**Kick-off: FPV racing quadcopter**

A national racing league and the model shops that supply its clubs want one ready-built craft that every member can fly and repair. They will take 3,000 a year.

**Class and size**
- Four rotors with 5 inch propellers, 228 mm between diagonally opposite motors.
- With propellers on, it fits a club case 320 x 320 x 120 mm inside.
- Mass without flight battery and action camera: 364 g.

**Flight**
- Each rotor gives 12 N, at no more than 30,000 rpm.
- Two-minute heats on the clubs' four-cell packs (14.8 V, 1,500 mAh), drawing about 30 A on average, with full-throttle bursts of a few seconds.
- 100 km/h on the straight.
- It carries 0.3 kg, the pack and an action camera, held by the pilot's own straps, at 8 g.

**Pilot's view and radio**
- The clubs' video camera is 22 mm wide, with an M2 thread in each side. The pilot sets its angle by hand, anywhere from level to 30 degrees up.
- Video leaves at 5.8 GHz through an antenna that the pilot can change (SMA thread). Control is at 2.4 GHz. The craft must not screen either link.

**Fits that are given**
- Battery plug: XT60.
- Circuit boards: M3 holes on a 30.5 mm square.
- Motors: four M3 screws on a 16 mm circle.
- Propellers: 5 mm bore, M5 nut.

**Field use**
- Outdoors, on damp grass, with frequent crashes. No blade may touch the craft at full throttle, also after weeks in damp air.
- After a crash, whatever holds a motor out from the body can be replaced at the field, one motor's at a time, with hand tools and no soldering.

Processes and suppliers are open. Please come back with a layout, the sizing behind it, and a plain statement of any target that you miss.

**Design reasoning**

**What the rotors ask for**

Four rotors at 12 N give 48 N. The tips of a 127 mm propeller at 30,000 rpm run at 3,142 rad/s x 0.0635 m = 200 m/s, so blade strength and clearance matter as much as thrust.

By momentum theory, 12 N through a 127 mm disc takes at least 12^1.5 / √(2 x 1.2 x 0.0127) = 238 W. For three blades I estimate 0.125 N m at 26,800 rpm, or 351 W at the shaft. Thrust goes roughly with blade count times speed squared. Two blades of the same shape would therefore need 26,800 x √1.5 = 32,800 rpm, above the limit, so I take three. Their pitch is 2π x 45 mm x tan 19.5° = 100 mm. At 26,800 rpm that advances 45 m/s, which leaves room for slip above the 28 m/s wanted.

The motor drives the propeller directly. It is an outrunner with a stator 23 mm across and 6 mm high, wound for 2,600 rpm/V: 38,500 rpm unloaded on 14.8 V, and 60 / (2π x 2,600) = 3.7 mN m per ampere. Full thrust takes about 34 A. The lasting rating is 27 A or 0.1 N m, and the peak is 40 A or 0.15 N m. Full thrust is thus a burst rating, which suits the heats.

**Arms that can be changed in the grass**

A frame cut in one piece would be simple and stiff, but one broken arm would scrap it and mean stripping the craft. I use four separate arms. Their roots are mitred together and clamped between a bottom plate and a clamp plate, both 2.5 mm thick. Each arm has its own stack screw, and all four share a centre screw. To change one, the pilot cuts its tape, unscrews motor and foot, backs out that stack screw from below, eases the centre screw and draws the arm outward. The motor stays soldered.

The arm stands free for 83.5 mm. A solid phenolic arm at about 7 GPa would rise 12 x 83.5³ / (3 x 7,000 x 176) = 1.9 mm under thrust, and would shake at frequencies that the gyroscope has to control. Aluminium 7075-T6, 6 mm thick and pocketed to a mean section of about 100 mm⁴, would rise 12 x 83.5³ / (3 x 71,000 x 100) = 0.33 mm, but weigh about 20 g. I choose carbon laminate, solid and 6 mm thick, at about 15 g an arm. With about 50 GPa along the arm it rises 12 x 83.5³ / (3 x 50,000 x 176) = 0.26 mm, and the stress at the root is about 17 MPa. Our shop has no carbon sheet, so the arms are bought, routed to our drawing.

The bottom plate is aluminium 7075-T6. The clamp plate is 6061, which is soft enough to take pressed-in nuts. All are routed: at this volume, outlines cut from sheet need no tooling.

**A cage that lets radio out**

Eight 30 mm standoffs carry the top plate. The pack goes on top. Underneath, it would be the first thing to hit the ground, since the bottom plate is only 5.5 mm up. The upper plates carry little, so they are 2 mm phenolic laminate, which passes both radio bands. At 8 g the payload presses with 24 N. Spread between screws 54 mm apart, that puts about 105 N mm on the narrowest section between them, 11.9 mm wide in all, or 13 MPa; near the middle it is 14 MPa. A 2 mm rubber pad stands 0.35 mm above the neighbouring screw heads, so the pack rests on rubber.

The camera sits between two side plates 22 mm apart. One M2 screw on each side is both pivot and clamp. The camera tilts from 24 degrees down to 38 up, where it meets a deck. The side plates' shoulders stand 0.04 mm proud of the standoffs at each end, so the decks grip them.

The antenna socket has its own small plate behind the deck, under the two tail screws. The antenna leans backward.

**Three millimetres at the nose**

Neighbouring discs are 34 mm apart, but each front blade passes the rounded nose corner of the top plate by only 3.2 mm. This gap decides the propeller's material. Glass-filled nylon, PA6-GF30, should grow about 0.8 mm from damp and rotation together. Unfilled nylon swells more and, when damp, is several times softer, so it leaves no safe gap. At 12,000 propellers a year, moulding is the natural process. It asks for blade edges of at least 0.3 mm in front and 0.6 mm behind, so that the melt fills them.

**Motor details**

The shaft runs in two 4 x 9 x 4 bearings. It slides in them, so once the motor is off its arm, the rotor comes out after one screw below. An O-ring under that screw preloads the bearings. It also lies in the path of the thrust, so how far the rotor lifts has to be measured. Fourteen magnets are glued inside a steel ring with a 1.3 mm wall, and the air gap is 0.2 mm. The bell's spigot centres the ring, and a comb beneath it spaces the magnets. Bell, base, ring and shaft are turned, with the diameters that set the air gap cut in one chucking where possible.

**Boards, heat and leads**

Four separate speed controllers on the arms would be well cooled but would take every crash. One four-channel board sits in the middle instead, with the flight controller 6 mm above it on nylon spacers. A finned sink lies on the twelve switches on the speed controller's upper face. Three leads from each motor run along the top of its arm under a tape wrap. The battery leads leave on the left side, and a 470 uF capacitor lies across the supply. A keyed seven-way ribbon joins the boards. The receiver is taped under the deck. One of its aerials runs out along the front left arm and ends in free air beside it. The other stands upright in a glass-fibre tube, glued into the deck ahead of the pack, so the two are square to each other.

**Putting it together**

Arms, clamp plate and five screws come first, then bumpers and standoffs, then motors with their feet, then the video transmitter, taped to the floor behind the stack. The speed controller arrives with battery lead and capacitor already soldered, and its underside is lacquered before it goes in. The motor leads are soldered, and then the upper side is lacquered, before the sink covers the board. The flight controller is lacquered before it goes in. On both boards the sockets are masked, and on the speed controller the switches' tops too. Flight controller, plugs, camera cage, deck, aerial tube and antenna follow, and propellers go on last. Feet and bumpers are moulded in TPU, with steel bushes or rings so that the screws tighten on metal.

**Check against the brief**

- 5 inch, 228 mm: met.
- Case: met, at 288 x 288 x 112 mm in 320 x 320 x 120 mm.
- Mass 364 g: missed. I estimate 410 g, of which 20 g are the nickel-plated steel screws, plus 18 g of leads. Carbon arms save 4 x 5 = 20 g against aluminium ones, which is already counted, and the bottom plate may follow. The excess is 410 + 18 - 364 = 64 g. Would you accept what is left of it, plus the fuse?
- 12 N within 30,000 rpm: to be tested. The estimate is 26,800 rpm, in bursts only.
- Two-minute heats: to be tested. 30 A for two minutes takes 1.0 of 1.5 Ah.
- 100 km/h: to be tested.
- 0.3 kg at 8 g: met by the deck, at 14 MPa of the roughly 100 MPa that phenolic laminate bears in bending, and by the four standoffs under it, at 6 N each, or under 1 MPa of about 240 MPa, with the load spread evenly. The straps' grip is to be tested.
- Camera from level to 30 degrees up: met, 24 down to 38 up.
- Radio links: to be tested. The metal floor, the carbon arms and the battery can shade the aerials in some attitudes. One receiver aerial therefore ends above the pack, so that they don't hide both. Its bared tip begins 80 mm up, which clears a pack up to 38 mm high. Its tube stands 22 mm clear of the blades and ends 8 mm below the case's lid. Range tests must settle its place and the video antenna's.
- Plug, board, motor, propeller, camera and antenna fits: met, with an XT60, M3 holes on a 30.5 mm square, four M3 screws on a 16 mm circle, a 5 mm bore under an M5 nut, M2 screws in side plates 22 mm apart, and an SMA thread.
- Arm change without soldering: met. A new motor does need its three leads soldered.
- Damp grass and crashes: to be tested. The boards have no cover, so both are lacquered, all but their sockets and the switches' tops. The motors have no seals but the bearings' shields. The aerial tube is the craft's highest point and is glued into only 2 mm of deck. A crash can break it out and leave its aerial loose within reach of the blades, so the pilot must check it before flying on. This hazard stays open: the deck needs a deeper socket for the tube, proved in crash tests.
- No blade contact in damp air: to be tested. The estimate is 2.4 mm left at full throttle, and 1.3 mm if the arm also sits at the end of its screw holes' play. This is the tightest spot in the craft. With the nose posts, and the deck's corners round them, each 1 mm further out, only 0.3 mm would be left. The posts are 16.5 mm apart inside and the lens is 15 mm across, so it keeps 0.75 mm a side.

Two more weak spots are not settled. The speed controller bears 27 A a channel only in the propellers' air stream, yet it sits outside all four discs. How hot its switches get at 27 A lasting, and in bursts of 34 A, has to be worked out before release, and the sink enlarged if they need it. To save mass there is no switch or fuse: the pilot disarms by radio and pulls the plug. A lost link also stops the motors. But a crash can short the pack and start a fire, so the red battery lead must get a fuse, some grams more, that bears bursts of 4 x 34 = 136 A. This need is missed. Still to be worked out are a fuse that bears these bursts for seconds and yet opens on a short, its joint in the lead, and a place where a crash doesn't tear it out.

**Open points**

The model that follows doesn't have these changes yet.
- Release waits for: fuse, deeper socket for the aerial tube, sink sized to the switches' heat.

design.py (build123d, millimetres) builds the pieces and their assembly, and ends with product, the parts list, where each made piece names the folder of its shop programs. Its other words: bodies: what moves as one, the first standing still; joins: how the copies of a body hold; joints: a tree, each at 0 in the pose drawn; holds_by: the pair that keeps a setting, or hand, or load; cables: drawn only; order: each copy with the way it comes from, and how far; show: about six seconds of the product at work; in_place: wound, tied or threaded where it sits; carries: the load of its use; yearly: how many are made in a year; spec: the ratings, loads, sizes and flows of such a product; drives: what moves each axis; tools: tool points with their payload; balances: it walks, flies, swims or balances; tolerances: datums, sizes and fits that matter, by piece. Part 1 of 2:

FILE: design.py
"""FPV racing quadcopter, 5 inch, 228 mm across the motors. The nose points to -y, the craft's left side to +x."""
import functools
import math

from build123d import *


# ---------------------------------------------------------------- frame
DIAGONAL = 228
MOTOR_R = DIAGONAL / 2
ARM_ANGLES = (-45, -135, 45, 135)  # front left, front right, rear left, rear right
BOTTOM_T, ARM_T, PLATE_T, PAD_T = 2.5, 6, 2, 2
FOOT_DEPTH = 8
STANDOFF_L, STANDOFF_D, STANDOFF_WAIST, STANDOFF_END, STANDOFF_CONE = 30, 5.5, 4.5, 6.5, 0.5
STANDOFF_THREAD, STANDOFF_DRILLED = 7.5, 9.5
ARM_Z = FOOT_DEPTH
BOTTOM_Z = ARM_Z - BOTTOM_T
MOTOR_Z = ARM_Z + ARM_T
TOP_Z = ARM_Z + STANDOFF_L
DECK_Z = TOP_Z + PLATE_T
M3_HOLE, M2_HOLE = 3.2, 2.2
ROOT_HOLE = 3.1  # close on the five screws that set the arms' angle
STACK, SMALL_STACK = 30.5, 20  # the two standard hole squares of flight boards
NOSE_POST, MID_POST, TAIL_POST = (11, -75), (12, 27), (8, 71.5)
CORNER = 1.1  # least inside radius of the routed plates
LOBE_R, LOBE_HALF = 31, 6  # the plates' lobes over each arm
ARM_CHAMFER, MITRE_GAP, ROOT_HALF = 0.45, 0.05, 6.5
MOTOR_HOLES, SHAFT_HOLE = 16, 7  # standard motor mount: 4 x M3 on a 16 circle
SIDE_X, TAB_Y, TAB_L, TAB_SLOT, TAB_SHORT = 12, (-68, -34), 4.3, (6, 2.2), 0.2  # the square tabs have 0.4 of end play between the round ends of their slots
SIDE_PINCH = 0.04  # each shoulder stands proud of the standoffs, so that the decks clamp the side plates
PIVOT_Y, PIVOT_H = -59.5, STANDOFF_L / 2
TILT_SLOT_R, TILT_SLOT_W, TILT_SLOT_ARC = 5.5, 2.5, (5, 80)
VENT, NOSE_VENTS, FLOOR_VENTS = (17, 2.5), (-50.5, 6, 5), (-28, 5, 3)  # slot; middle, pitch and count of each row
SMA_Y, SMA_PITCH, SMA_HOLE = 82, 12.2, 4.5
CLINCH_D, CLINCH_H, CLINCH_SHANK, CLINCH_DEEP = 6.3, 1.5, 4.2, 0.9

# Outlines are corners (x, y, radius); those of symmetric pieces give the half on +x.
BOTTOM_HALF = [(0, -73, 3), (15.5, -82, 3.3), (15, -70, 10), (13.5, -52, 130), (17.7, -26.2, CORNER), (25.5, -17, 2), (15.3, -7, 3),
               (15.3, 7, 3), (25.5, 17, 2), (17.7, 26.2, CORNER), (11.2, 73, 4), (0, 92, 2.5)]
CROSS_HALF = [(0, -54.5, 0.5), (8, -61, CORNER), (8, -54.5, 2), (3, -50, 0.5), (8, -45, 2), (8, -37.5, CORNER), (0, -45.5, 0.5)]
PETAL = [(2, 4.5, CORNER), (6.3, 9, 2), (6.3, 16.3, CORNER), (2, 11.7, 2)]
WEDGE = [(3, 0, CORNER), (10, -5.5, CORNER), (10, 5.5, CORNER)]
BAY_WINDOWS = [[(1.2, 27, 1.5), (9.8, 33.5, 2), (9.8, 46.5, CORNER), (1.2, 37.7, 2)], [(9.3, 57.5, CORNER), (8.7, 65.5, CORNER), (1.3, 68, CORNER), (1.3, 65, CORNER)]]
BAY_DIAMOND_HALF = [(0, 41.8, 2), (6.8, 52, 2.5), (0, 59.8, 2)]
TAIL_WINDOW_HALF = [(0, 69.5, 2), (4.3, 76.5, 2), (0, 82.5, 2)]
TOP_HALF = [(0, -66.5, 0), (5.5, -66.5, 5), (8.3, -78.7, 2.8), (14.1, -78.7, 3.2), (14.1, -55, 100), (15.5, -24, 50), (15.5, 22, 50),
            (12, 75.5, 3.8), (5, 75.5, 2), (3, 72.5, 2), (0, 72.5, 0)]
DECK_LEAF = [(1.3, 2, CORNER), (4, 2, CORNER), (11, 16, CORNER), (6.7, 23.3, CORNER), (1.3, 16.5, 2)]
DECK_WEDGE = [(7.6, 0, 2), (12.5, -10, CORNER), (12.5, 10, CORNER)]
DECK_CELL = [(1.2, 29.5, 2), (4.8, 25, CORNER), (7.2, 28.5, 2), (8.2, 35, 2), (5.5, 40.5, CORNER), (1.2, 35, 2)]
DECK_NOSE_HALF = [(0, -34.3, 0), (8, -34.3, CORNER), (0, -22.3, CORNER)]
DECK_TAIL = [(10.3, 41, CORNER), (8, 63.5, CORNER), (1.2, 51.5, CORNER)]
DECK_DROP_HALF = [(0, 55, 1.5), (5, 66, 2), (2.5, 69.5, 2), (0, 69.5, 0)]
PAD_HALF = [(0, -22.8, 0.8), (4, -28, 0.8), (8.6, -28, 0.8), (8.8, -23.5, 3), (15, -23.5, 0.8), (15, 23.6, 0.8), (8.8, 23.6, 3), (8.8, 29.5, 2), (10.2, 32, 2), (10, 41, 1), (0, 52, 0.8)]
ANTENNA_PLATE_HALF = [(0, 70.5, 4), (7.5, 65.5, 3.5), (13.5, 70.5, 4), (0, 98, 3.5)]
CLAMP_WAIST, CLAMP_T = 14, BOTTOM_T
# Arm, foot and toe give the half on +y as (along the arm from the motor's axis, across, radius).
ARM_HALF = [(-94, 6.5, 30), (-56, 3.3, 350), (-15, 6.3, 10), (-6.8, 11.6, 4), (0, 7.6, 4), (7, 11.6, 4), (28.5, 0, 2.3)]
FOOT_LEVELS = {  # depth under the arm: outline
    FOOT_DEPTH: [(-9, 0, 1.2), (-3.5, 6.2, 2), (4.5, 6.2, 2), (24, 0, 0.8)],
    6: [(-12.5, 0, 1.8), (-5.3, 8, 3), (6.5, 8, 3), (26.5, 0, 1.3)],
    3: [(-16.5, 0, 2.4), (-6.8, 9.7, 4), (7.8, 9.7, 4), (27.6, 0, 1.6)],
    0: [(-19.7, 0, 3), (-7.6, 10.4, 5), (8.3, 10.4, 5), (28.2, 0, 2)]}
TOE_LEVELS = {
    7.5: [(16.6, 0, 0), (16.6, 3.8, 0.4), (26.5, 0, 1.2)],
    5.5: [(16.3, 0, 0), (16.3, 5.8, 0.4), (29, 0, 1.9)],
    2.5: [(16.1, 0, 0), (16.1, 7.4, 0.4), (30.1, 0, 2.5)],
    0: [(16, 0, 0), (16, 8.1, 0.4), (30.6, 0, 2.8)]}
TOE_RIM = [(16.1, 0, 0), (16.1, 7.9, 0.4), (30.4, 0, 2.7)]
LIP_H, LIP_PLAY, DRAFT = 4, 0.1, 1.5
SCALLOP_AT, SCALLOP_R = 12.3, 4
HEAD_POCKET = 6.2
RING_D, RING_H, BUSH_H, RING_GRIP = 4.5, 1, 3, 0.1  # steel rings in the bumpers' screw holes, and bushes in the feet's, take the screws' force
GUARD_SQUEEZE = 0.2  # by this much a screw's head presses the soft floor before it meets the steel
FOOT_CORES = [(-10, 3.5, 3), (0, 7, 5.5), (10.5, 5, 5.5), (17.5, 5, 5)]  # place along the arm, diameter and depth
NOSE_BUMPER_HALF = [(0, -75, 4), (17.6, -84.8, 4.8), (16.3, -71.5, 2), (14.6, -70.5, 0.5), (14.6, -65, 3), (5, -65, 1), (4, -66.3, 1), (0, -66.3, 0)]
TAIL_BUMPER_HALF = [(0, 68.5, 0), (3.3, 68.5, 0.8), (5.5, 66, 2.5), (12.4, 66, 4.5), (12.6, 73.8, 5), (0, 95, 3.8)]
BUMPER_T, BUMPER_ROUND, NOSE_LIP_TO, TAIL_LIP_FROM = 3.5, 0.8, -72, 73
# Side plate as (y, height above the bottom plate, radius).
SIDE_FROM, SIDE_TO = -71.8, -30.2
SIDE_FRONT = [(SIDE_FROM, 29, 0.3), (SIDE_FROM, 25.5, 0.5), (-63.3, 22, 1.5), (-64.5, 10.5, 1.5), (SIDE_FROM, 9, 0.5), (SIDE_FROM, 1, 0.3)]
SIDE_REAR = [(SIDE_TO, 1, 0.3), (SIDE_TO, 3, 0.5), (-39.7, 8, 2), (-37, 18, 2), (SIDE_TO, 21, 0.5), (SIDE_TO, 29, 0.3)]
SIDE_WINDOWS = [[(-62.8, 2.2, 1.2), (-54.6, 2.2, 1.2), (-57.8, 10.8, 1.2)], [(-47, 25.2, 2), (-42.5, 16.5, 2), (-36.3, 25.2, 2)],
                [(-53, 7.6, 1.2), (-46.8, 2.3, 6), (-38.5, 1.4, 1.2), (-44.8, 6.4, 6)]]

# ---------------------------------------------------------------- motor 2306, heights from its mounting face
BASE_T, BASE_LEG, BASE_LEG_W, BASE_WEB = 3.2, 11.3, 5.8, 7.8
BASE_COLLAR_D, TUBE_D, TUBE_BORE, TUBE_TOP = 12.4, 10.96, 7.8, 13.5
BEARING_BORE, BEARING_D, BEARING_W, BEARING_RACE, BEARING_SHIELD = 4, 9, 4, 5.6, 6  # 684ZZ
BEARING_Z, BEARING_PRESS, BEARING_SLIP = (3, TUBE_TOP - BEARING_W), 0.012, 0.004  # N6 in the tube; g5 on the shaft, so that the bell pulls off
BEARING_SEAT = BEARING_D - BEARING_PRESS
STATOR_D, STATOR_H, STATOR_Z, STATOR_BORE, TEETH = 23, 6, 6.5, 11, 12
YOKE_D, TOOTH_W, SHOE_T, SLOT_OPEN, COIL_END = 14, 2.2, 0.7, 1.3, 1.6  # the teeth stay under 1.8 T
MAGNETS, MAGNET_T, MAGNET_H, MAGNET_ARC, AIR_GAP, GLUE_LINE = 14, 1.2, 7, 19, 0.2, 0.05
BELL_D, RING_Z, RING_TOP = 28.5, 4.8, 14.3
RING_BORE = STATOR_D + 2 * (AIR_GAP + MAGNET_T + GLUE_LINE)  # the ring's wall carries half a magnet's flux below the steel's knee
SPIGOT_Z, SPIGOT_BORE, BELL_UNDER, BELL_PRESS = 12.8, 24.3, 14.6, 0.04
COMB_W, COMB_H = 1.3, 1  # teeth under the spigot that space the magnets
RIM_TOP, RIM_CHAMFER, SEAT_D, CONE_TOP, SEAT_Z = 15.8, 0.5, 11, 18.3, 19
SPOKES, SPOKE_W, WINDOW_IN, WINDOW_OUT, FLUTE_D, FLUTE_DEEP = 6, 2.6, 5.8, 12.1, 1.5, 0.35
SHAFT_D, SHAFT_TOP, THREAD_FROM = 5, 33.5, 24.5  # M5 propeller shaft; it runs through the nut's nylon insert
JOURNAL_D, COLLAR_D, SHAFT_PRESS, STUD_D, SHAFT_END = BEARING_BORE - BEARING_SLIP, 5.6, 0.03, 4.98, 2.2
BELL_BORE, SHOULDER_D, SHOULDER_T = 5.5, 7, 0.7  # the thread passes freely through the bell's seat
KEEPER_THREAD, KEEPER_DRILLED, WASHER_D, WASHER_T, ORING_CORD = 5, 6.5, 6, 0.5, 1
LEAD_IN = 0.3
WIRE_D, SLEEVE_FROM, SLEEVE_TO, SLEEVE_WALL = 1.8, 12, 24, 0.35
WRAP_FROM, WRAP_L, WRAP_T = 51, 15, 0.3

# ---------------------------------------------------------------- propeller, 5 inch across, 4 inch pitch, three blades
HUB_D, HUB_H, HUB_BORE, HUB_DRAFT, BLADES = 13.5, 7.5, 5, 0.5, 3
HUB_POCKET_R, HUB_POCKET_D, HUB_POCKET_H = 4.6, 1.8, 5
BLADE_ROWS = [  # radius, leading edge, trailing edge, height of the leading edge, pitch angle, thickness; the root lies in line with the blade's pull
    (3.5, 4.8, -4.2, 4.6, 18, 3.5), (6.5, 5, -4.2, 4.8, 20, 3.5), (9, 5.5, -4.2, 5.1, 23, 3.1), (13, 6.9, -4.2, 5.7, 26, 2.3), (20, 8.7, -4.7, 6.4, 27, 1.7), (29, 9.8, -4.6, 6.7, 25, 1.5),
    (37, 9.8, -3.9, 6.6, 22.5, 1.35), (45, 9, -3, 6.3, 19.5, 1.2), (52, 7.4, -2.2, 5.9, 17, 1.05), (57, 5.6, -1.7, 5.5, 16, 0.9), (61, 3.2, -1.2, 5, 15, 0.85), (63.5, 0.8, -0.9, 4.4, 14, 0.8)]
CAMBER, EDGE_LAND, ROOT_BLEND = 0.025, 0.3, 0.8
TRAILING_LAND = 0.6  # trailing edge and tip are thick enough for the melt to fill them
ROTOR_HANDS = (-1, 1, 1, -1)  # 1 turns anticlockwise seen from above
BLADE_ANGLES = (5, 41, 70, 40)
BELL_ANGLES = (30, 0, 10, 20)
NUT_AF, NUT_FLANGE, NUT_H = 8, 11, 7

# ---------------------------------------------------------------- electronics
BOARD_T, LOW_SPACER, HIGH_SPACER, M3_AF, M3_NUT_H = 1.6, 4, 6, 5.5, 2.4
CLINCH_Z = MOTOR_Z + CLAMP_T
ESC_Z = CLINCH_Z + CLINCH_H + LOW_SPACER
FC_Z = ESC_Z + BOARD_T + HIGH_SPACER
ESC_QUARTER = [(18, 18, 2.5), (12.5, 18, 0.8), (12.5, 21.5, 1)]
FC_QUARTER = [(16, 10.5, 1), (18.25, 12.5, 1.5), (18.25, 18.25, 3)]
PHASE_PITCH, FET_Y, PHASE_PAD_Y = 3.9, 15, 19.3
PHASE_X = [(k + 0.5) * PHASE_PITCH for k in range(3)]
FET, FET_SIZE, FET_H = "CSD17581Q3A", 3.3, 0.9
BATTERY_PAD, BATTERY_PADS = 5.6, [(14.7, -3.9), (14.7, 3.9)]  # side and places of the square lands under the board, plus and minus
CAPACITOR_PAD, CAPACITOR_PADS = 2, [(-16.3, -7), (-12.3, -7)]
SOCKET_H, SOCKET_PITCH, SIGNAL_D = 3, 1, 0.9  # JST SH sockets
NOSE_SOCKET_X, RIBBON_BEND = 4.5, 3
SOCKET_L, SOCKET_BACK, GRIP_L = 4.25, 0.5, 1.8  # a socket's depth and its mouth behind the board's edge; what stands out of a mated plug
TONGUE_L, TONGUE_T, TONGUE_INSET, TONGUE_KEY, TONGUE_PRESS = 3.2, 1.8, 0.6, 0.5, 0.03  # the part of a plug inside its socket
GAP_PAD_T, SINK_T, FIN_H, FIN_T, FIN_PITCH, FINS = 1, 1, 1.2, 1.5, 4.5, 7  # on its pads as sold, the sink stands 0.45 or more clear of the parts on both boards
GAP_PAD, FILM = (23, 4), (32, 22, 0.1)
SINK_QUARTER = [(16.5, 11.6, 1), (11.6, 11.6, 2), (11.6, 17, 1)]
FIN_L, END_FIN_L = 28, 13
SINK_Z = ESC_Z + BOARD_T + FET_H + GAP_PAD_T
CAMERA_W, CAMERA_H, CAMERA_FRONT, CAMERA_BACK, CAMERA_TILT = 22, 20, 4, 11, 30
CAMERA_SOCKET_Z, CAMERA_THREAD, TILT_RANGE = 4, 4.5, (-24, 38)  # the camera meets a deck at each end of its tilt
LENS_D, LENS_FRONT, LENS_HEAD, LENS_THREAD, LENS_PITCH = 15, 19, 5.5, 12, 0.5  # M12 lens
LOCK_RING_L, LOCK_RING_FLUTES, LOCK_RING_FLUTE = 2, 30, 0.7
LENS_NECK, LENS_BACK, M2_WASHER_T = CAMERA_FRONT + 2, 1, 0.3
VTX_W, VTX_L, VTX_H, VTX_Y, VTX_FILM, TAPE_T = 21, 31, 3.2, 49, 0.25, 1
RECEIVER, RECEIVER_Y = (18, 11, 3), -41.5
AERIAL_D, AERIAL_TIP = 0.8, 31  # the bared tip is a quarter wave at 2.4 GHz
MAST_D, MAST_BORE, MAST_L, MAST_AT = 3, 2, 74, (8.6, -30.6)  # the tube that holds one aerial's tip above the pack
CAPACITOR_D, CAPACITOR_L, CAPACITOR_Y = 10, 16, -31
CAPACITOR_Z = ARM_Z + 0.7 * TAPE_T + CAPACITOR_D / 2  # bedded in its tape
FLANGE_L, FLANGE_W, FLANGE_T, SMA_D, SMA_H = 16, 5.7, 1.6, 6.35, 8  # SMA jack, 1/4-36
FLANGE_Z = DECK_Z + PLATE_T
SMA_NUT_Z, SMA_NUT_H, FERRULE_D, FERRULE_H = 4.5, 6.5, 5.5, 8
BOOT_D, BOOT_H, STEM_D, STEM_BEND_R, STEM_LEAN, STEM_FREE = 4.2, 14.5, 2.2, 15, 29, 1.5
CAP_STEPS = [(4.5, 3.5), (12.5, 10.5), (24, 6.5)]  # diameter and height, from the stem up
CAP_BLEND, CAP_ROUND = 2, 0.5
XT60_W, XT60_T, XT60_L, XT60_PITCH, COVER_L = 15.6, 8.2, 14, 7.2, 9.5  # Amass XT60H
PLUG_AT, PLUG_ANGLE = (87, 58), 22
LEAD_D = 3.4

FROM_BASE = (Align.CENTER, Align.CENTER, Align.MIN)
FROM_TOP = (Align.CENTER, Align.CENTER, Align.MAX)


# ---------------------------------------------------------------- sketch helpers
def outline(corners):
    """A face through corners (x, y, radius)."""
    rounds = []
    for before, (x, y, r), after in zip(corners[-1:] + corners[:-1], corners, corners[1:] + corners[:1]):
        at = Vector(x, y)
        a, b = (Vector(*before[:2]) - at).normalized(), (Vector(*after[:2]) - at).normalized()
        half = math.radians(a.get_angle(b)) / 2
        reach = r / math.tan(half)
        rounds.append((at + a * reach, at + (a + b).normalized() * (r / math.sin(half) - r), at + b * reach) if r else (at, None, at))
    edges = []
    for (start, middle, end), following in zip(rounds, rounds[1:] + rounds[:1]):
        edges += [Edge.make_three_point_arc(start, middle, end)] if middle else []
        edges += [Edge.make_line(end, following[0])]
    face = Face(Wire(edges))
    return face if face.normal_at().Z > 0 else -face


def flipped(corners, sx=-1, sy=1):
    return [(sx * x, sy * y, r) for x, y, r in corners]


def whole(half):
    """Both sides of a half outline on +x; an end on the axis with no radius is no corner."""
    return [c for c in half if c[0] or c[2]] + [c for c in flipped(half[::-1]) if c[0]]


def whole_along(half):
    """Both sides of a half outline on +y."""
    return [(x, y, r) for y, x, r in whole([(y, x, r) for x, y, r in half])]


def four_quarters(quarter):
    half = flipped(quarter[::-1], 1, -1) + quarter
    return half + flipped(half[::-1])


def turned(corners, degrees):
    c, s = math.cos(math.radians(degrees)), math.sin(math.radians(degrees))
    return [(x * c - y * s, x * s + y * c, r) for x, y, r in corners]


def pair(corners):
    return [outline(corners), outline(flipped(corners))]


def four(corners):
    return pair(corners) + pair(flipped(corners, 1, -1))


def square(side):
    return [(sx * side / 2, sy * side / 2) for sy in (-1, 1) for sx in (1, -1)]


def row(middle, pitch, count):
    return [middle + (k - (count - 1) / 2) * pitch for k in range(count)]


def profile(points):
    """The section of a round piece from (diameter, z) points."""
    return Plane.XZ * outline([(d / 2, z, 0) for d, z in points])


NOSE_POSTS, TAIL_POSTS = ([(s * x, y) for s in (1, -1)] for x, y in (NOSE_POST, TAIL_POST))
MID_POSTS = [(sx * MID_POST[0], sy * MID_POST[1]) for sy in (-1, 1) for sx in (1, -1)]
POSTS = NOSE_POSTS + MID_POSTS + TAIL_POSTS
TAB_SLOTS = [(s * SIDE_X, y) for s in (1, -1) for y in TAB_Y]
MOTOR_SCREWS = square(MOTOR_HOLES / math.sqrt(2))
FLANGE_SCREWS = [(0, SMA_Y + s * SMA_PITCH / 2) for s in (-1, 1)]
FET_PLACES = [(sx * x, sy * FET_Y) for sy in (-1, 1) for sx in (1, -1) for x in PHASE_X]


def deck_windows():
    """The windows that the top plate and the battery pad share."""
    return four(DECK_LEAF) + pair(DECK_WEDGE) + pair(DECK_CELL)


def arm_outline():
    mitre = MITRE_GAP * math.sqrt(2)
    root = [(mitre - MOTOR_R, 0, 0), (mitre + ROOT_HALF - MOTOR_R, ROOT_HALF, 0.5)]
    return outline(root[:1] + whole_along(root[1:] + ARM_HALF))


# ---------------------------------------------------------------- frame plates and standoffs
def make_bottom_plate():
    with BuildPart() as plate:
        with BuildSketch():
            add(outline(whole(BOTTOM_HALF)))
            add([outline(whole(half)) for half in (CROSS_HALF, BAY_DIAMOND_HALF, TAIL_WINDOW_HALF)], mode=Mode.SUBTRACT)
            add(four(PETAL) + pair(WEDGE) + pair(BAY_WINDOWS[0]) + pair(BAY_WINDOWS[1]), mode=Mode.SUBTRACT)
            with Locations(*[(0, y) for y in row(*FLOOR_VENTS)]):
                SlotOverall(*VENT, mode=Mode.SUBTRACT)
            with Locations(*TAB_SLOTS):
                SlotOverall(*TAB_SLOT, rotation=90, mode=Mode.SUBTRACT)
        extrude(amount=BOTTOM_T)
        with Locations(*POSTS, *square(SMALL_STACK)):
            Hole(M3_HOLE / 2)
        with Locations(*square(STACK), (0, 0)):
            Hole(ROOT_HOLE / 2)
    return plate.part


def make_arm():
    """Its root is mitred against both neighbours and notched for the centre screw; the origin is the motor's axis."""
    with BuildPart() as arm:
        extrude(arm_outline(), amount=ARM_T)
        chamfer(arm.edges().group_by(Axis.Z)[-1], ARM_CHAMFER)
        with Locations((-MOTOR_R, 0), (STACK / math.sqrt(2) - MOTOR_R, 0)):
            Hole(ROOT_HOLE / 2)
        with Locations((SMALL_STACK / math.sqrt(2) - MOTOR_R, 0), *MOTOR_SCREWS):
            Hole(M3_HOLE / 2)
        Hole(SHAFT_HOLE / 2)
    return arm.part


def make_clamp_plate():
    lobe = turned([(LOBE_R - 0.5, -LOBE_HALF, 2), (LOBE_R - 0.5, LOBE_HALF, 2)], 45)
    inset = CLAMP_WAIST - LOBE_HALF * math.sqrt(2)
    with BuildPart() as plate:
        with BuildSketch():
            add(outline(four_quarters([(CLAMP_WAIST, inset, 4), *lobe, (inset, CLAMP_WAIST, 4)])))
        extrude(amount=CLAMP_T)
        with Locations(*square(STACK), (0, 0)):
            Hole(CLINCH_SHANK / 2)  # for the press nuts
        with Locations(*square(SMALL_STACK)):
            Hole(M3_HOLE / 2)
    return plate.part


def make_top_plate():
    with BuildPart() as plate:
        with BuildSketch():
            add(outline(whole(TOP_HALF)))
            add(deck_windows() + pair(DECK_TAIL) + [outline(whole(half)) for half in (DECK_NOSE_HALF, DECK_DROP_HALF)], mode=Mode.SUBTRACT)
            with Locations(*[(0, y) for y in row(*NOSE_VENTS)]):
                SlotOverall(*VENT, mode=Mode.SUBTRACT)
            with Locations(*TAB_SLOTS):
                SlotOverall(*TAB_SLOT, rotation=90, mode=Mode.SUBTRACT)
        extrude(amount=PLATE_T)
        with Locations(*POSTS):
            Hole(M3_HOLE / 2)
        with Locations(MAST_AT):
            Hole(MAST_D / 2 + GLUE_LINE)
    return plate.part


def make_antenna_plate():
    with BuildPart() as plate:
        extrude(outline(whole(ANTENNA_PLATE_HALF)), amount=PLATE_T)
        with Locations(*TAIL_POSTS):
            Hole(M3_HOLE / 2)
        with Locations(*FLANGE_SCREWS):
            Hole(M2_HOLE / 2)
        with Locations((0, SMA_Y)):
            Hole(SMA_HOLE / 2)
    return plate.part


def make_side_plate():
    """Drawn flat, its x along the craft and its y upward. A relief beside each tab lets the shoulder seat."""
    def tabs(seat, way, thickness):
        tip, relief = seat + way * (thickness - TAB_SHORT), seat - way * 1.5
        (a, b), (c, d) = ((y - TAB_L / 2, y + TAB_L / 2) for y in TAB_Y)
        return [(a, seat - way, CORNER), (a, tip, 0.3), (b, tip, 0.3), (b, relief, CORNER), (b + 2.3, relief, CORNER), (b + 2.3, seat, 0.3),
                (c - 2.3, seat, 0.3), (c - 2.3, relief, CORNER), (c, relief, CORNER), (c, tip, 0.3), (d, tip, 0.3), (d, seat - way, CORNER)]

    with BuildPart() as plate:
        with BuildSketch():
            add(outline(SIDE_FRONT + tabs(-SIDE_PINCH, -1, BOTTOM_T) + SIDE_REAR + tabs(STANDOFF_L + SIDE_PINCH, 1, PLATE_T)[::-1]))
            add([outline(window) for window in SIDE_WINDOWS], mode=Mode.SUBTRACT)
            with BuildLine(mode=Mode.PRIVATE) as slot:
                CenterArc((PIVOT_Y, PIVOT_H), TILT_SLOT_R, *TILT_SLOT_ARC)
            SlotArc(slot.edge(), TILT_SLOT_W, mode=Mode.SUBTRACT)
        extrude(amount=PLATE_T)
        with Locations((PIVOT_Y, PIVOT_H)):
            Hole(M2_HOLE / 2)
    return plate.part


def make_battery_pad():
    with BuildPart() as pad:
        with BuildSketch():
            add(outline(whole(PAD_HALF)))
            add(deck_windows(), mode=Mode.SUBTRACT)
        extrude(amount=PAD_T)
    return pad.part


def standoff_skin():
    """(diameter, z) from the lower end to the upper one; both thick ends are knurled."""
    lower = [(STANDOFF_D - 2 * LEAD_IN, 0), (STANDOFF_D, LEAD_IN), (STANDOFF_D, STANDOFF_END), (STANDOFF_WAIST, STANDOFF_END + STANDOFF_CONE)]
    return lower + [(d, STANDOFF_L - z) for d, z in lower[::-1]]


def tapped_hole(d, core, thread, drilled):
    """(diameter, depth) of a blind tapped hole, from its point to its mouth."""
    return [(0, drilled + core / 2 / math.tan(math.radians(59))), (core, drilled), (core, thread), (d, thread), (d, 0)]


def make_standoff():
    hole = tapped_hole(3, 2.5, STANDOFF_THREAD, STANDOFF_DRILLED)
    with BuildPart() as standoff:
        revolve(profile(hole + standoff_skin() + [(d, STANDOFF_L - z) for d, z in hole[::-1]]), Axis.Z)
    return standoff.part


# ---------------------------------------------------------------- soft guards
def foot_cores():
    """Pockets under the arm that keep the foot's walls thin."""
    return [Pos(u, 0, 0) * Cone(d / 2 - 0.3, d / 2, depth, align=FROM_TOP, mode=Mode.PRIVATE) for u, d, depth in FOOT_CORES]


def make_arm_foot():
    """A keeled shoe under the motor pad, with a toe that wraps the arm's tip; z = 0 lies on the arm."""
    with BuildPart() as foot:
        for levels in (FOOT_LEVELS, TOE_LEVELS):
            loft([Pos(0, 0, -depth) * outline(whole_along(half)) for depth, half in levels.items()])
        loft([outline(whole_along(TOE_LEVELS[0])), Pos(0, 0, LIP_H) * outline(whole_along(TOE_RIM))])
        (u, v, _), (tip, _, r) = ARM_HALF[-2:]
        loft([Pos(0, 0, z) * outline(whole_along([(u, 0, 0), (u, v + play, 0), (tip + 2 * play, 0, r + play)])) for z, play in ((0, LIP_PLAY), (LIP_H, 2 * LIP_PLAY))], mode=Mode.SUBTRACT)
        lean = FOOT_DEPTH * math.tan(math.radians(2 * DRAFT))
        with Locations((0, SCALLOP_AT, -FOOT_DEPTH), (0, -SCALLOP_AT, -FOOT_DEPTH)):
            Cone(SCALLOP_R + lean, SCALLOP_R, FOOT_DEPTH, align=FROM_BASE, mode=Mode.SUBTRACT)
        with Locations(*[(x, y, -BUSH_H - GUARD_SQUEEZE) for x, y in MOTOR_SCREWS]):
            Cone((HEAD_POCKET + lean) / 2, HEAD_POCKET / 2, FOOT_DEPTH, align=FROM_TOP, mode=Mode.SUBTRACT)
            Hole((RING_D - RING_GRIP) / 2)
        add(foot_cores(), mode=Mode.SUBTRACT)
    return foot.part


def bumper(half, posts, lip_zone):
    """A sole under the bottom plate, with a lip round the plate's end; z = 0 lies on the plate."""
    shape = outline(whole(half))
    with BuildPart(mode=Mode.PRIVATE) as lip:
        extrude(shape, amount=LIP_H, taper=DRAFT)
        with BuildSketch():
            add(outline(whole(BOTTOM_HALF)))
            offset(amount=LIP_PLAY)
        extrude(amount=LIP_H, taper=-DRAFT, mode=Mode.SUBTRACT)
        split(bisect_by=lip_zone)
    with BuildPart() as guard:
        extrude(-shape, amount=BUMPER_T, taper=DRAFT)
        fillet(guard.edges().group_by(Axis.Z)[0], BUMPER_ROUND)
        add(lip.part)
        with Locations(*[(x, y, -RING_H - GUARD_SQUEEZE) for x, y in posts]):
            Cone(HEAD_POCKET / 2 + 0.1, HEAD_POCKET / 2, BUMPER_T, align=FROM_TOP, mode=Mode.SUBTRACT)
            Hole((RING_D - RING_GRIP) / 2)
    return guard.part


def make_nose_bumper():
    return bumper(NOSE_BUMPER_HALF, NOSE_POSTS, Plane((0, NOSE_LIP_TO, 0), z_dir=(0, -1, -0.1)))


def make_tail_bumper():
    return bumper(TAIL_BUMPER_HALF, TAIL_POSTS, Plane((0, TAIL_LIP_FROM, 0), z_dir=(0, 1, -0.1)))


# ---------------------------------------------------------------- motor
def base_outline():
    leg = [(BASE_LEG, -BASE_LEG_W / 2, 2.4), (BASE_LEG, BASE_LEG_W / 2, 2.4)]
    web = BASE_WEB * math.sqrt(2) - BASE_LEG_W / 2
    quarter = [(web, -BASE_LEG_W / 2, 1.7), *leg, (web, BASE_LEG_W / 2, 1.7)]
    return outline([c for k in range(4) for c in turned(quarter, 45 + 90 * k)])


def base_skin():
    return [(BASE_COLLAR_D, BASE_T), (BASE_COLLAR_D, STATOR_Z), (TUBE_D, STATOR_Z), (TUBE_D, TUBE_TOP - LEAD_IN), (TUBE_D - 2 * LEAD_IN, TUBE_TOP)]


def base_bore():
    mouth, shoulder = BEARING_SEAT + LEAD_IN, BEARING_Z[0] + BEARING_W
    return [(mouth, TUBE_TOP), (BEARING_SEAT, TUBE_TOP - LEAD_IN), (BEARING_SEAT, BEARING_Z[1]), (TUBE_BORE, BEARING_Z[1]),
            (TUBE_BORE, shoulder), (BEARING_SEAT, shoulder), (BEARING_SEAT, LEAD_IN), (mouth, 0)]


def make_motor_base():
    with BuildPart() as base:
        extrude(base_outline(), amount=BASE_T)
        revolve(profile([(0, BASE_T), *base_skin(), (0, TUBE_TOP)]), Axis.Z)
        revolve(profile([(0, TUBE_TOP), *base_bore(), (0, 0)]), Axis.Z, mode=Mode.SUBTRACT)
        with Locations(*MOTOR_SCREWS):
            Hole(1.5)  # M3
    return base.part


def bell_top():
    """(diameter, z) from the propeller's seat out to the rim."""
    return [(SEAT_D, SEAT_Z), (SEAT_D, CONE_TOP), (BELL_D - 2 * RIM_CHAMFER, RIM_TOP), (BELL_D, RIM_TOP - RIM_CHAMFER)]


def bell_spigot():
    d = RING_BORE + BELL_PRESS
    return [(BELL_D, RING_TOP), (d, RING_TOP), (d, SPIGOT_Z + LEAD_IN), (d - LEAD_IN, SPIGOT_Z), (d - LEAD_IN, SPIGOT_Z - COMB_H)]


def bell_bore():
    return [(BELL_BORE + LEAD_IN, BELL_UNDER), (BELL_BORE, BELL_UNDER + LEAD_IN / 2), (BELL_BORE, SEAT_Z)]


def bell_window():
    """The window between two spokes, about +x."""
    half = math.radians(180 / SPOKES)
    apex = SPOKE_W / 2 / math.sin(half)
    with BuildSketch(mode=Mode.PRIVATE) as window:
        Polygon((apex, 0), (apex + BELL_D, -BELL_D * math.tan(half)), (apex + BELL_D, BELL_D * math.tan(half)), align=None)
        Circle(WINDOW_OUT, mode=Mode.INTERSECT)
        fillet(window.vertices().sort_by(Axis.X)[1:], CORNER)
        fillet(window.vertices().sort_by(Axis.X)[0], (WINDOW_IN - apex) / (1 / math.sin(half) - 1) * 0.6)
    return window.face()


def bell_flute():
    """The two ends of the ball cutter's centre along the spoke on +x."""
    (d0, z0), (d1, z1) = bell_top()[1:3]
    slope = (z1 - z0) / (d1 - d0) * 2
    return [(r, 0, z0 + slope * (r - d0 / 2) + (FLUTE_D / 2 - FLUTE_DEEP) * math.hypot(1, slope)) for r in (SEAT_D / 2 + FLUTE_D, WINDOW_OUT)]


def make_bell():
    inner, outer = map(Vector, bell_flute())
    with BuildPart(mode=Mode.PRIVATE) as flute:
        with BuildSketch(Plane((inner + outer) / 2, x_dir=outer - inner, z_dir=(0, 1, 0))):
            SlotCenterToCenter((outer - inner).length, FLUTE_D)
            split(bisect_by=Plane.XZ)
        revolve(axis=Axis(inner, outer - inner))
    with BuildPart() as bell:
        recess = [(SPIGOT_BORE, SPIGOT_Z - COMB_H), (SPIGOT_BORE, BELL_UNDER)]
        revolve(profile(bell_top() + bell_spigot() + recess + bell_bore()), Axis.Z)
        with BuildSketch(Plane.XY.offset(SPIGOT_Z)):
            Circle(BELL_D / 2)
            with PolarLocations(BELL_D / 2, MAGNETS):
                Rectangle(BELL_D / 2, COMB_W, mode=Mode.SUBTRACT)
        extrude(amount=-COMB_H, mode=Mode.SUBTRACT)
        with BuildSketch():
            with PolarLocations(0, SPOKES, 180 / SPOKES):
                add(bell_window())
        extrude(amount=SEAT_Z, mode=Mode.SUBTRACT)
        with PolarLocations(0, SPOKES):
            add(flute.part, mode=Mode.SUBTRACT)
    return bell.part


def make_flux_ring():
    with BuildPart() as ring:
        with BuildSketch(Plane.XY.offset(RING_Z)):
            Circle(BELL_D / 2)
            Circle(RING_BORE / 2, mode=Mode.SUBTRACT)
        extrude(amount=RING_TOP - RING_Z)
    return ring.part


def shaft_journal():
    """(diameter, z) from the lower end, over the collar on the bearing's inner ring, up to the shoulder's rim."""
    return [(JOURNAL_D - 2 * LEAD_IN, SHAFT_END), (JOURNAL_D, SHAFT_END + LEAD_IN), (JOURNAL_D, TUBE_TOP), (COLLAR_D, TUBE_TOP),
            (COLLAR_D, BELL_UNDER - SHOULDER_T), (SHOULDER_D, BELL_UNDER - SHOULDER_T)]


def shaft_stud():
    """(diameter, z) from the shoulder's rim up to the threaded end."""
    seat = BELL_BORE + SHAFT_PRESS
    return [(SHOULDER_D, BELL_UNDER), (seat, BELL_UNDER), (seat, SEAT_Z - 0.8), (STUD_D, SEAT_Z - LEAD_IN), (STUD_D, THREAD_FROM),
            (SHAFT_D, THREAD_FROM), (SHAFT_D, SHAFT_TOP - 0.5), (SHAFT_D - 1, SHAFT_TOP)]


def make_shaft():
    hole = [(d, SHAFT_END + z) for d, z in tapped_hole(2, 1.6, KEEPER_THREAD, KEEPER_DRILLED)]
    with BuildPart() as shaft:
        revolve(profile(hole + shaft_journal() + shaft_stud() + [(0, SHAFT_TOP)]), Axis.Z)
    return shaft.part


def make_stator_core():
    with BuildPart() as core:
        with BuildSketch(Plane.XY.offset(STATOR_Z)):
            Circle(STATOR_D / 2)
            Circle(STATOR_D / 2 - SHOE_T, mode=Mode.SUBTRACT)
            with PolarLocations(STATOR_D / 2, TEETH, 180 / TEETH):
                Rectangle(4 * SHOE_T, SLOT_OPEN, mode=Mode.SUBTRACT)
            with PolarLocations((STATOR_D + YOKE_D - SHOE_T) / 4 - 0.2, TEETH):
                Rectangle((STATOR_D - YOKE_D) / 2, TOOTH_W)
            Circle(YOKE_D / 2)
            Circle(STATOR_BORE / 2, mode=Mode.SUBTRACT)
        extrude(amount=STATOR_H)
    return core.part


def make_stator_winding():
    with BuildPart(mode=Mode.PRIVATE) as coil:
        for r in (YOKE_D / 2 + 0.2, STATOR_D / 2 - SHOE_T - 0.4):
            width = 2 * r * math.tan(math.pi / TEETH) - 0.3
            with BuildSketch(Plane((r, 0, STATOR_Z + STATOR_H / 2), x_dir=(0, 1, 0), z_dir=(1, 0, 0))):
                RectangleRounded(width, STATOR_H + 2 * COIL_END, 0.4 * width)
        loft()
        with Locations((0, 0, STATOR_Z)):
            Box(STATOR_D, TOOTH_W, STATOR_H, align=FROM_BASE, mode=Mode.SUBTRACT)
    with BuildPart() as winding:
        with BuildSketch(Plane.XY.offset(STATOR_Z - COIL_END - LEAD_IN)):
            Circle(YOKE_D / 2 + 1.2)
            Circle(YOKE_D / 2 + 0.4, mode=Mode.SUBTRACT)
        extrude(amount=0.8)
        with PolarLocations(0, TEETH):
            add(coil.part)
    return winding.part


def make_magnet():
    inner = STATOR_D + 2 * AIR_GAP
    outer, bottom = inner + 2 * MAGNET_T, SPIGOT_Z - MAGNET_H
    with BuildPart() as magnet:
        section = profile([(inner, bottom), (outer, bottom), (outer, SPIGOT_Z), (inner, SPIGOT_Z)])
        revolve(Rot(0, 0, (360 / MAGNETS - MAGNET_ARC) / 2) * section, Axis.Z, MAGNET_ARC)
    return magnet.part


def ring(outer, bore, height):
    with BuildPart() as piece:
        Cylinder(outer / 2, height, align=FROM_BASE)
        Hole(bore / 2)
    return piece.part


def make_bearing_inner():
    return ring(BEARING_RACE, BEARING_BORE, BEARING_W)


def make_bearing_outer():
    with BuildPart() as race:
        add(ring(BEARING_D, BEARING_SHIELD, BEARING_W))
        with Locations((0, 0, 0), (0, 0, BEARING_W)):
            Cylinder(TUBE_BORE / 2, 2 * LEAD_IN, mode=Mode.SUBTRACT)  # the shields lie below the faces
    return race.part


def make_shaft_washer():
    return ring(WASHER_D, M2_HOLE, WASHER_T)


def make_camera_washer():
    return ring(5, M2_HOLE, M2_WASHER_T)


def make_spacer_ring():
    return ring(RING_D, M3_HOLE, RING_H)


def make_spacer_bush():
    return ring(RING_D, M3_HOLE, BUSH_H)


def make_o_ring():
    with BuildPart() as seal:
        Torus((BEARING_BORE + ORING_CORD) / 2, ORING_CORD / 2)
    return seal.part


def make_lead_sleeve():
    """Heat shrink round a motor's three leads, thicker where they are joined to the winding."""
    with BuildPart() as sleeve:
        for wall, mode in ((SLEEVE_WALL, Mode.ADD), (0, Mode.SUBTRACT)):
            for x, height in ((-SLEEVE_FROM, 3.6), (-SLEEVE_TO, 2.4)):
                with BuildSketch(Plane((x, 0, height / 2 + SLEEVE_WALL), x_dir=(0, 1, 0), z_dir=(1, 0, 0))):
                    RectangleRounded(3 * WIRE_D + 1 + 2 * wall, height + 2 * wall, 1 + wall)
            loft(mode=mode)
    return sleeve.part


def make_arm_wrap():
    """Tape round the arm's neck and the leads on it."""
    half, over = 4.45, ARM_T + WIRE_D + 0.5
    with BuildPart() as wrap:
        with BuildSketch(Plane.YZ):
            add(outline(whole([(half + WRAP_T, -WRAP_T, WRAP_T), (half + WRAP_T, ARM_T, 1), (3.4, over + WRAP_T, 1)])))
            add(outline(whole([(half, 0, 0), (half, ARM_T - 0.1, 0.7), (3.2, over, 0.7)])), mode=Mode.SUBTRACT)
        extrude(amount=WRAP_L)
    return wrap.part


# ---------------------------------------------------------------- propeller
def mean_line(blade_row, hand):
    """Points (x, y, z) along a blade section's cambered middle from leading to trailing edge, each with the thickness there."""
    r, lead, trail, height, pitch, thick = blade_row
    chord, points = lead - trail, []
    for t in (0, 0.06, 0.18, 0.35, 0.55, 0.78, 1):
        z = height - t * chord * math.tan(math.radians(pitch)) + 4 * CAMBER * chord * t * (1 - t)
        land = max(EDGE_LAND if t < 1 / 3 else TRAILING_LAND, thick / 2 - 2 * EDGE_LAND)  # the edges thicken toward the hub
        fullness = 2.6 * math.sqrt(t) * (1 - t)
        points.append((Vector(r, hand * (lead - t * chord), z), (land + (thick - land) * fullness) / math.cos(math.radians(pitch))))
    return points


def blade_section(blade_row, hand):
    back, face = ([p + Vector(0, 0, side * thick / 2) for p, thick in mean_line(blade_row, hand)] for side in (1, -1))
    steps = list(range(len(back)))
    return Face(Wire([Edge.make_spline(back, parameters=steps), Edge.make_line(back[-1], face[-1]),
                      Edge.make_spline(face[::-1], parameters=steps), Edge.make_line(face[0], back[0])]))


def propeller(hand):
    with BuildPart(mode=Mode.PRIVATE) as blade:
        loft([blade_section(blade_row, hand) for blade_row in BLADE_ROWS])
    lean = HUB_H * math.tan(math.radians(HUB_DRAFT))
    with BuildPart() as prop:
        Cone(HUB_D / 2, HUB_D / 2 - lean, HUB_H, rotation=(0, 0, 180), align=FROM_BASE)
        with PolarLocations(0, BLADES):
            add(blade.part)
        fillet(prop.edges(Select.NEW), ROOT_BLEND)
        fillet(prop.edges().filter_by(GeomType.CIRCLE).sort_by(Axis.Z)[-1], 0.5)
        Hole(HUB_BORE / 2)
        with PolarLocations(HUB_POCKET_R, 2 * BLADES, 90 / BLADES):
            Cone(HUB_POCKET_D / 2, HUB_POCKET_D / 2 - 0.1, HUB_POCKET_H, align=FROM_BASE, mode=Mode.SUBTRACT)
    return prop.part


def make_propeller_cw():
    return propeller(-1)


def make_propeller_ccw():
    return propeller(1)


# ---------------------------------------------------------------- boards
def board(quarter):
    with BuildPart() as bare:
        extrude(outline(four_quarters(quarter)), amount=BOARD_T)
        with Locations(*square(STACK)):
            Hole(M3_HOLE / 2)
    return bare.part


def make_speed_controller():
    return board(ESC_QUARTER)


def make_flight_controller():
    return board(FC_QUARTER)


def block(length, width, height, corner=0.3):
    with BuildPart() as piece:
        with BuildSketch():
            RectangleRounded(length, width, corner)
        extrude(amount=height)
    return piece.part


def make_mosfet():
    return block(FET_SIZE, FET_SIZE, FET_H, 0.1)


def make_gap_pad():
    """It lies on a row of switches, and sticks on both faces."""
    return block(*GAP_PAD, GAP_PAD_T)


def make_insulating_film():
    return block(*FILM)


def fin_rows():
    """(x, length) of each fin; the outer ones stop short of the stack's spacers."""
    return [(x, END_FIN_L if k in (0, FINS - 1) else FIN_L) for k, x in enumerate(row(0, FIN_PITCH, FINS))]


def make_heat_sink():
    with BuildPart() as sink:
        extrude(outline(four_quarters(SINK_QUARTER)), amount=SINK_T)
        with BuildSketch(Plane.XY.offset(SINK_T)):
            for x, length in fin_rows():
                with Locations((x, 0)):
                    Rectangle(FIN_T, length)
        extrude(amount=FIN_H)
    return sink.part


# ---------------------------------------------------------------- bought units
def make_camera():
    """It looks along -y, and tilts about x through its two side threads."""
    with BuildPart() as case:
        with BuildSketch(Plane.XZ.offset(-CAMERA_BACK)):
            RectangleRounded(CAMERA_W, CAMERA_H, 3)
        extrude(amount=CAMERA_BACK + CAMERA_FRONT)
        fillet(case.edges().group_by(Axis.Y)[0] + case.edges().group_by(Axis.Y)[-1], 1.5)
        with Locations(Plane.XZ.offset(CAMERA_FRONT)):
            Cylinder(LENS_THREAD / 2 + 1, LENS_NECK - CAMERA_FRONT, align=FROM_BASE)
        with Locations(Plane.XZ.offset(LENS_NECK)):
            Cylinder(LENS_THREAD / 2, LENS_NECK, align=FROM_TOP, mode=Mode.SUBTRACT)
        extrude(Pos(0, CAMERA_BACK, CAMERA_SOCKET_Z) * plug_tongue(3), amount=TONGUE_L, dir=(0, -1, 0), mode=Mode.SUBTRACT)  # socket for its lead
        for side in (1, -1):
            with Locations(Plane((side * CAMERA_W / 2, 0, 0), z_dir=(side, 0, 0))):
                Hole(1, CAMERA_THREAD)  # M2
    return case.part


def make_lens():
    neck, head = LENS_NECK, LENS_FRONT - LENS_HEAD
    with BuildPart() as lens:
        revolve(profile([(0, LENS_BACK), (LENS_THREAD, LENS_BACK), (LENS_THREAD, neck), (LENS_D, neck), (LENS_D, neck + LOCK_RING_L), (LENS_THREAD, neck + LOCK_RING_L), (LENS_THREAD, head), (LENS_D, head + 1), (LENS_D, LENS_FRONT - 0.4),
                         (LENS_D - 0.8, LENS_FRONT), (LENS_D - 2.4, LENS_FRONT), (LENS_D - 3, LENS_FRONT - 0.8), (4, LENS_FRONT - 0.3), (3.5, LENS_FRONT - 0.7), (0, LENS_FRONT - 0.4)]), Axis.Z)
        with BuildSketch(Plane.XY.offset(neck)):
            with PolarLocations(LENS_D / 2, LOCK_RING_FLUTES):
                Circle(LOCK_RING_FLUTE / 2)
        extrude(amount=LOCK_RING_L, mode=Mode.SUBTRACT)
    return lens.part

def make_transmitter():
    """Board, radio can, microphone and MMCX plug."""
    with BuildPart() as unit:
        add(block(VTX_W, VTX_L, 1, 1))
        with Locations((-1, 0, 1)):
            Box(14, 15, VTX_H - 1, align=FROM_BASE)
        with Locations((6.5, 3.5 - VTX_L / 2, 1)):
            Cylinder(2.5, VTX_H - 1, align=FROM_BASE)
        with Locations((0, VTX_L / 2 - 2.5, 1)):
            Box(3.5, 5, VTX_H - 1, align=FROM_BASE)
        with Locations(Plane((0, VTX_L / 2, 2), z_dir=(0, 1, 0))):
            Cylinder(1.2, 3, align=FROM_BASE)
    return unit.part


def make_transmitter_sleeve():
    with BuildPart() as sleeve:
        with BuildSketch(Plane.XZ):
            add(outline(whole([(VTX_W / 2 + VTX_FILM, -VTX_FILM, VTX_FILM), (VTX_W / 2 + VTX_FILM, VTX_H + VTX_FILM, 1.25)])))
            add(outline(whole([(VTX_W / 2, 0, 0), (VTX_W / 2, VTX_H, 1)])), mode=Mode.SUBTRACT)
        extrude(amount=VTX_L / 2, both=True)
    return sleeve.part


def make_transmitter_tape():
    return block(20, 16, TAPE_T)


def make_receiver():
    return block(*RECEIVER, 1)


def make_aerial_tube():
    return ring(MAST_D, MAST_BORE, MAST_L)


def make_small_tape():
    return block(14, 8, TAPE_T)


def make_capacitor():
    with BuildPart() as can:
        Cylinder(CAPACITOR_D / 2, CAPACITOR_L)
        fillet(can.edges().filter_by(GeomType.CIRCLE), 0.6)
    return can.part


def plug_tongue(ways, press=0):
    """The section of a JST SH plug inside its socket; two cut corners key it."""
    half, top = ((ways + 2) * SOCKET_PITCH + press) / 2 - TONGUE_INSET, (TONGUE_T + press) / 2
    return Plane.XZ * outline(whole([(half, -top, 0), (half, top - TONGUE_KEY, 0), (half - TONGUE_KEY, top, 0)]))


def make_signal_socket(ways):
    """JST SH side-entry socket, open toward +y, with its board on -z."""
    with BuildPart() as socket:
        Box((ways + 2) * SOCKET_PITCH, SOCKET_L, SOCKET_H, align=(Align.CENTER, Align.MAX, Align.CENTER))
        extrude(plug_tongue(ways), amount=TONGUE_L, dir=(0, -1, 0), mode=Mode.SUBTRACT)
    return socket.part


def make_signal_plug(ways):
    """JST SH plug, a friction fit in its socket; the grip runs from the socket's mouth along +y."""
    with BuildPart() as plug:
        with BuildSketch(Plane.XZ):
            RectangleRounded((ways + 2) * SOCKET_PITCH, SOCKET_H, 0.3)
            with GridLocations(SOCKET_PITCH, 0, ways, 1):
                Circle(SIGNAL_D / 2, mode=Mode.SUBTRACT)
        extrude(amount=-GRIP_L)
        extrude(plug_tongue(ways, TONGUE_PRESS), amount=TONGUE_L, dir=(0, -1, 0))
    return plug.part


def make_antenna_socket():
    with BuildPart() as socket:
        with BuildSketch():
            SlotOverall(FLANGE_L, FLANGE_W, rotation=90)
            Circle(SMA_D / 2)
        extrude(amount=FLANGE_T)
        Cylinder(SMA_D / 2, SMA_H + FLANGE_T, align=FROM_BASE)
        Cylinder(2, 4, align=FROM_TOP)
        Cylinder(1.4, 8, align=FROM_TOP)  # crimp on the coaxial lead
        with Locations((0, SMA_PITCH / 2), (0, -SMA_PITCH / 2)):
            Hole(M2_HOLE / 2)
    return socket.part


def make_antenna_plug():
    with BuildPart() as plug:
        with BuildSketch(Plane.XY.offset(SMA_NUT_Z)):
            RegularPolygon(NUT_AF / 2, 6, major_radius=False)
        extrude(amount=SMA_NUT_H)
        chamfer(plug.edges().group_by(Axis.Z)[-1], LEAD_IN)
        with Locations((0, 0, SMA_NUT_Z + SMA_NUT_H)):
            Cylinder(FERRULE_D / 2, FERRULE_H, align=FROM_BASE)
        Cylinder(SMA_D / 2, SMA_H + FLANGE_T, align=FROM_BASE, mode=Mode.SUBTRACT)
    return plug.part


BOOT_Z = SMA_NUT_Z + SMA_NUT_H + FERRULE_H
BEND_END = Pos(0, STEM_BEND_R, BOOT_Z + BOOT_H) * Rot(-STEM_LEAN, 0, 0) * Pos(0, -STEM_BEND_R, 0)


def make_antenna_boot():
    with BuildPart() as boot:
        revolve(profile([(0, BOOT_Z), (BOOT_D + 0.5, BOOT_Z), (BOOT_D + 0.5, BOOT_Z + 8), (BOOT_D - 0.5, BOOT_Z + 9), (BOOT_D - 0.5, BOOT_Z + BOOT_H), (0, BOOT_Z + BOOT_H)]), Axis.Z)
    return boot.part


def make_antenna_stem():
    with BuildPart() as stem:
        with BuildSketch(Plane.XY.offset(BOOT_Z + BOOT_H)):
            Circle(STEM_D / 2)
        revolve(axis=Axis((0, STEM_BEND_R, BOOT_Z + BOOT_H), (-1, 0, 0)), revolution_arc=STEM_LEAN)
        with Locations(BEND_END):
            Cylinder(STEM_D / 2, STEM_FREE, align=FROM_BASE)
    return stem.part


def make_antenna_cap():
    with BuildPart() as cap:
        z = 0
        for d, height in CAP_STEPS:
            with Locations((0, 0, z)):
                Cylinder(d / 2, height, align=FROM_BASE)
            z += height
        rims = cap.edges().filter_by(GeomType.CIRCLE).group_by(Axis.Z)
        fillet(rims[2].sort_by(SortBy.RADIUS)[0], CAP_BLEND)
        fillet([level.sort_by(SortBy.RADIUS)[-1] for level in rims[:3]], CAP_ROUND)
        with Locations((0, 0, z)):
            Hole(d / 2 - 0.8, 0.4)  # the lid lies inside the rim
    return cap.part


def plug_section(grow):
    w, t = XT60_W / 2 + grow, XT60_T / 2 + grow
    return Plane.YZ * outline([(-w, -t, 0.6), (w - 2.5, -t, 0.6), (w, 2.5 - t, 0.6), (w, t - 2.5, 0.6), (w - 2.5, t, 0.6), (-w, t, 0.6)])


def make_battery_plug():
    """Its mouth looks along +x."""
    with BuildPart() as plug:
        extrude(plug_section(0), amount=XT60_L - 1, dir=(1, 0, 0))
        extrude(plug_section(0.3), amount=1, dir=(-1, 0, 0))
        extrude(Pos(XT60_L - 1, 0, 0) * plug_section(-0.8), amount=8, dir=(-1, 0, 0), mode=Mode.SUBTRACT)
        with Locations(Plane.YZ):
            with Locations((XT60_PITCH / 2, 0), (-XT60_PITCH / 2, 0)):
                Cylinder(1.75, XT60_L - 2, align=FROM_BASE)
    return plug.part


def make_plug_cover():
    with BuildPart() as cover:
        with BuildSketch(Plane.YZ.offset(-1)):
            RectangleRounded(XT60_W + 0.6, XT60_T + 0.6, 3.5)
            with Locations((XT60_PITCH / 2, 0), (-XT60_PITCH / 2, 0)):
                Circle(LEAD_D / 2 + 0.4, mode=Mode.SUBTRACT)
        extrude(amount=-COVER_L)
        with Locations(*[(x, 0, s * (XT60_T / 2 + 0.3)) for x in row(-1 - COVER_L / 2, 2.4, 3) for s in (1, -1)]):
            Box(1, 8, 0.8, mode=Mode.SUBTRACT)  # finger grips
    return cover.part


# ---------------------------------------------------------------- fasteners
def hexagon(across_flats):
    with BuildSketch(mode=Mode.PRIVATE) as sketch:
        RegularPolygon(across_flats / 2, 6, major_radius=False)
    return sketch.face()


@functools.cache
def make_button_screw(length):
    """ISO 7380 M3."""
    with BuildPart() as screw:
        with BuildSketch(Plane.XZ):
            with BuildLine():
                Polyline((1.15, 1.65), (0, 1.65), (0, -length), (1.15, -length), (1.5, 0.35 - length), (1.5, 0), (2.85, 0), (2.85, 0.25))
                ThreePointArc((2.85, 0.25), (2.2, 1.12), (1.15, 1.65))
            make_face()
        revolve(axis=Axis.Z)
        extrude(Pos(0, 0, 0.6) * hexagon(2), amount=2, mode=Mode.SUBTRACT)
    return screw.part


@functools.cache
def make_cap_screw(length):
    """ISO 4762 M2."""
    with BuildPart() as screw:
        revolve(profile([(0, -length), (1.5, -length), (2, 0.25 - length), (2, 0), (3.8, 0), (3.8, 1.8), (3.5, 2), (0, 2)]), Axis.Z)
        extrude(Pos(0, 0, 0.9) * hexagon(1.5), amount=2, mode=Mode.SUBTRACT)
    return screw.part


def make_hex_nut(thread, across_flats, height):
    with BuildPart() as nut:
        extrude(hexagon(across_flats), amount=height)
        edge = across_flats * 1.2
        revolve(profile([(thread, 0), (across_flats, 0), (edge, edge / 18), (edge, height - edge / 18), (across_flats, height), (thread, height)]), Axis.Z, mode=Mode.INTERSECT)
    return nut.part


def make_press_nut():
    with BuildPart() as nut:
        Cylinder(CLINCH_D / 2, CLINCH_H, align=FROM_BASE)
        Cylinder(CLINCH_SHANK / 2, CLINCH_DEEP, align=FROM_TOP)
        Hole(1.5)
    return nut.part


def make_propeller_nut():
    with BuildPart() as nut:
        add(make_hex_nut(SHAFT_D, NUT_AF, NUT_H - 1.8))
        revolve(profile([(SHAFT_D, 0), (NUT_FLANGE, 0), (NUT_FLANGE, 0.7), (NUT_AF - 0.3, 1.6), (NUT_AF - 0.3, NUT_H - 0.5), (NUT_AF - 1.3, NUT_H),
                         (SHAFT_D + 1.2, NUT_H), (SHAFT_D + 1.2, NUT_H - 0.5), (SHAFT_D, NUT_H - 0.5)]), Axis.Z)  # the nylon insert shows inside the rolled rim
    return nut.part


# ---------------------------------------------------------------- places
UPSIDE_DOWN = Rot(180, 0, 0)
ARMS = [Rot(0, 0, angle) * Pos(MOTOR_R, 0, 0) for angle in ARM_ANGLES]
MOTORS = [arm * Pos(0, 0, MOTOR_Z) for arm in ARMS]
BELLS = [Pos(motor.position) * Rot(0, 0, angle) for motor, angle in zip(MOTORS, BELL_ANGLES)]
PROPELLERS = [Pos(motor.position) * Pos(0, 0, SEAT_Z) * Rot(0, 0, angle) for motor, angle in zip(MOTORS, BLADE_ANGLES)]
CAMERA = Pos(0, PIVOT_Y, ARM_Z + PIVOT_H) * Rot(-CAMERA_TILT, 0, 0)
PIVOTS = [CAMERA * Rot(0, side * 90, 0) * Pos(0, 0, SIDE_X + PLATE_T / 2) for side in (1, -1)]
ANTENNA = Pos(0, SMA_Y, FLANGE_Z)
PLUG = Pos(*PLUG_AT, XT60_T / 2 + 0.3) * Rot(0, 0, PLUG_ANGLE)
FC_PORT, FC_EDGE, FC_END = FC_Z + BOARD_T + SOCKET_H / 2, FC_QUARTER[0][0], FC_QUARTER[-1][1]
NOSE_PORTS = [Pos(side * NOSE_SOCKET_X, SOCKET_BACK - FC_END, FC_PORT) * Rot(0, 0, 180) for side in (-1, 1)]
TAIL_PORT = Pos(NOSE_SOCKET_X, FC_END - SOCKET_BACK, FC_PORT)
ESC_EDGE = ESC_QUARTER[0][0]
STACK_PORTS = [Pos(SOCKET_BACK - FC_EDGE, 0, FC_PORT) * Rot(0, 0, 90), Pos(SOCKET_BACK - ESC_EDGE, 0, ESC_Z - SOCKET_H / 2) * Rot(0, 0, 90) * Rot(0, 180, 0)]  # on the right side
CAMERA_PORT = CAMERA * Pos(0, CAMERA_BACK, CAMERA_SOCKET_Z)
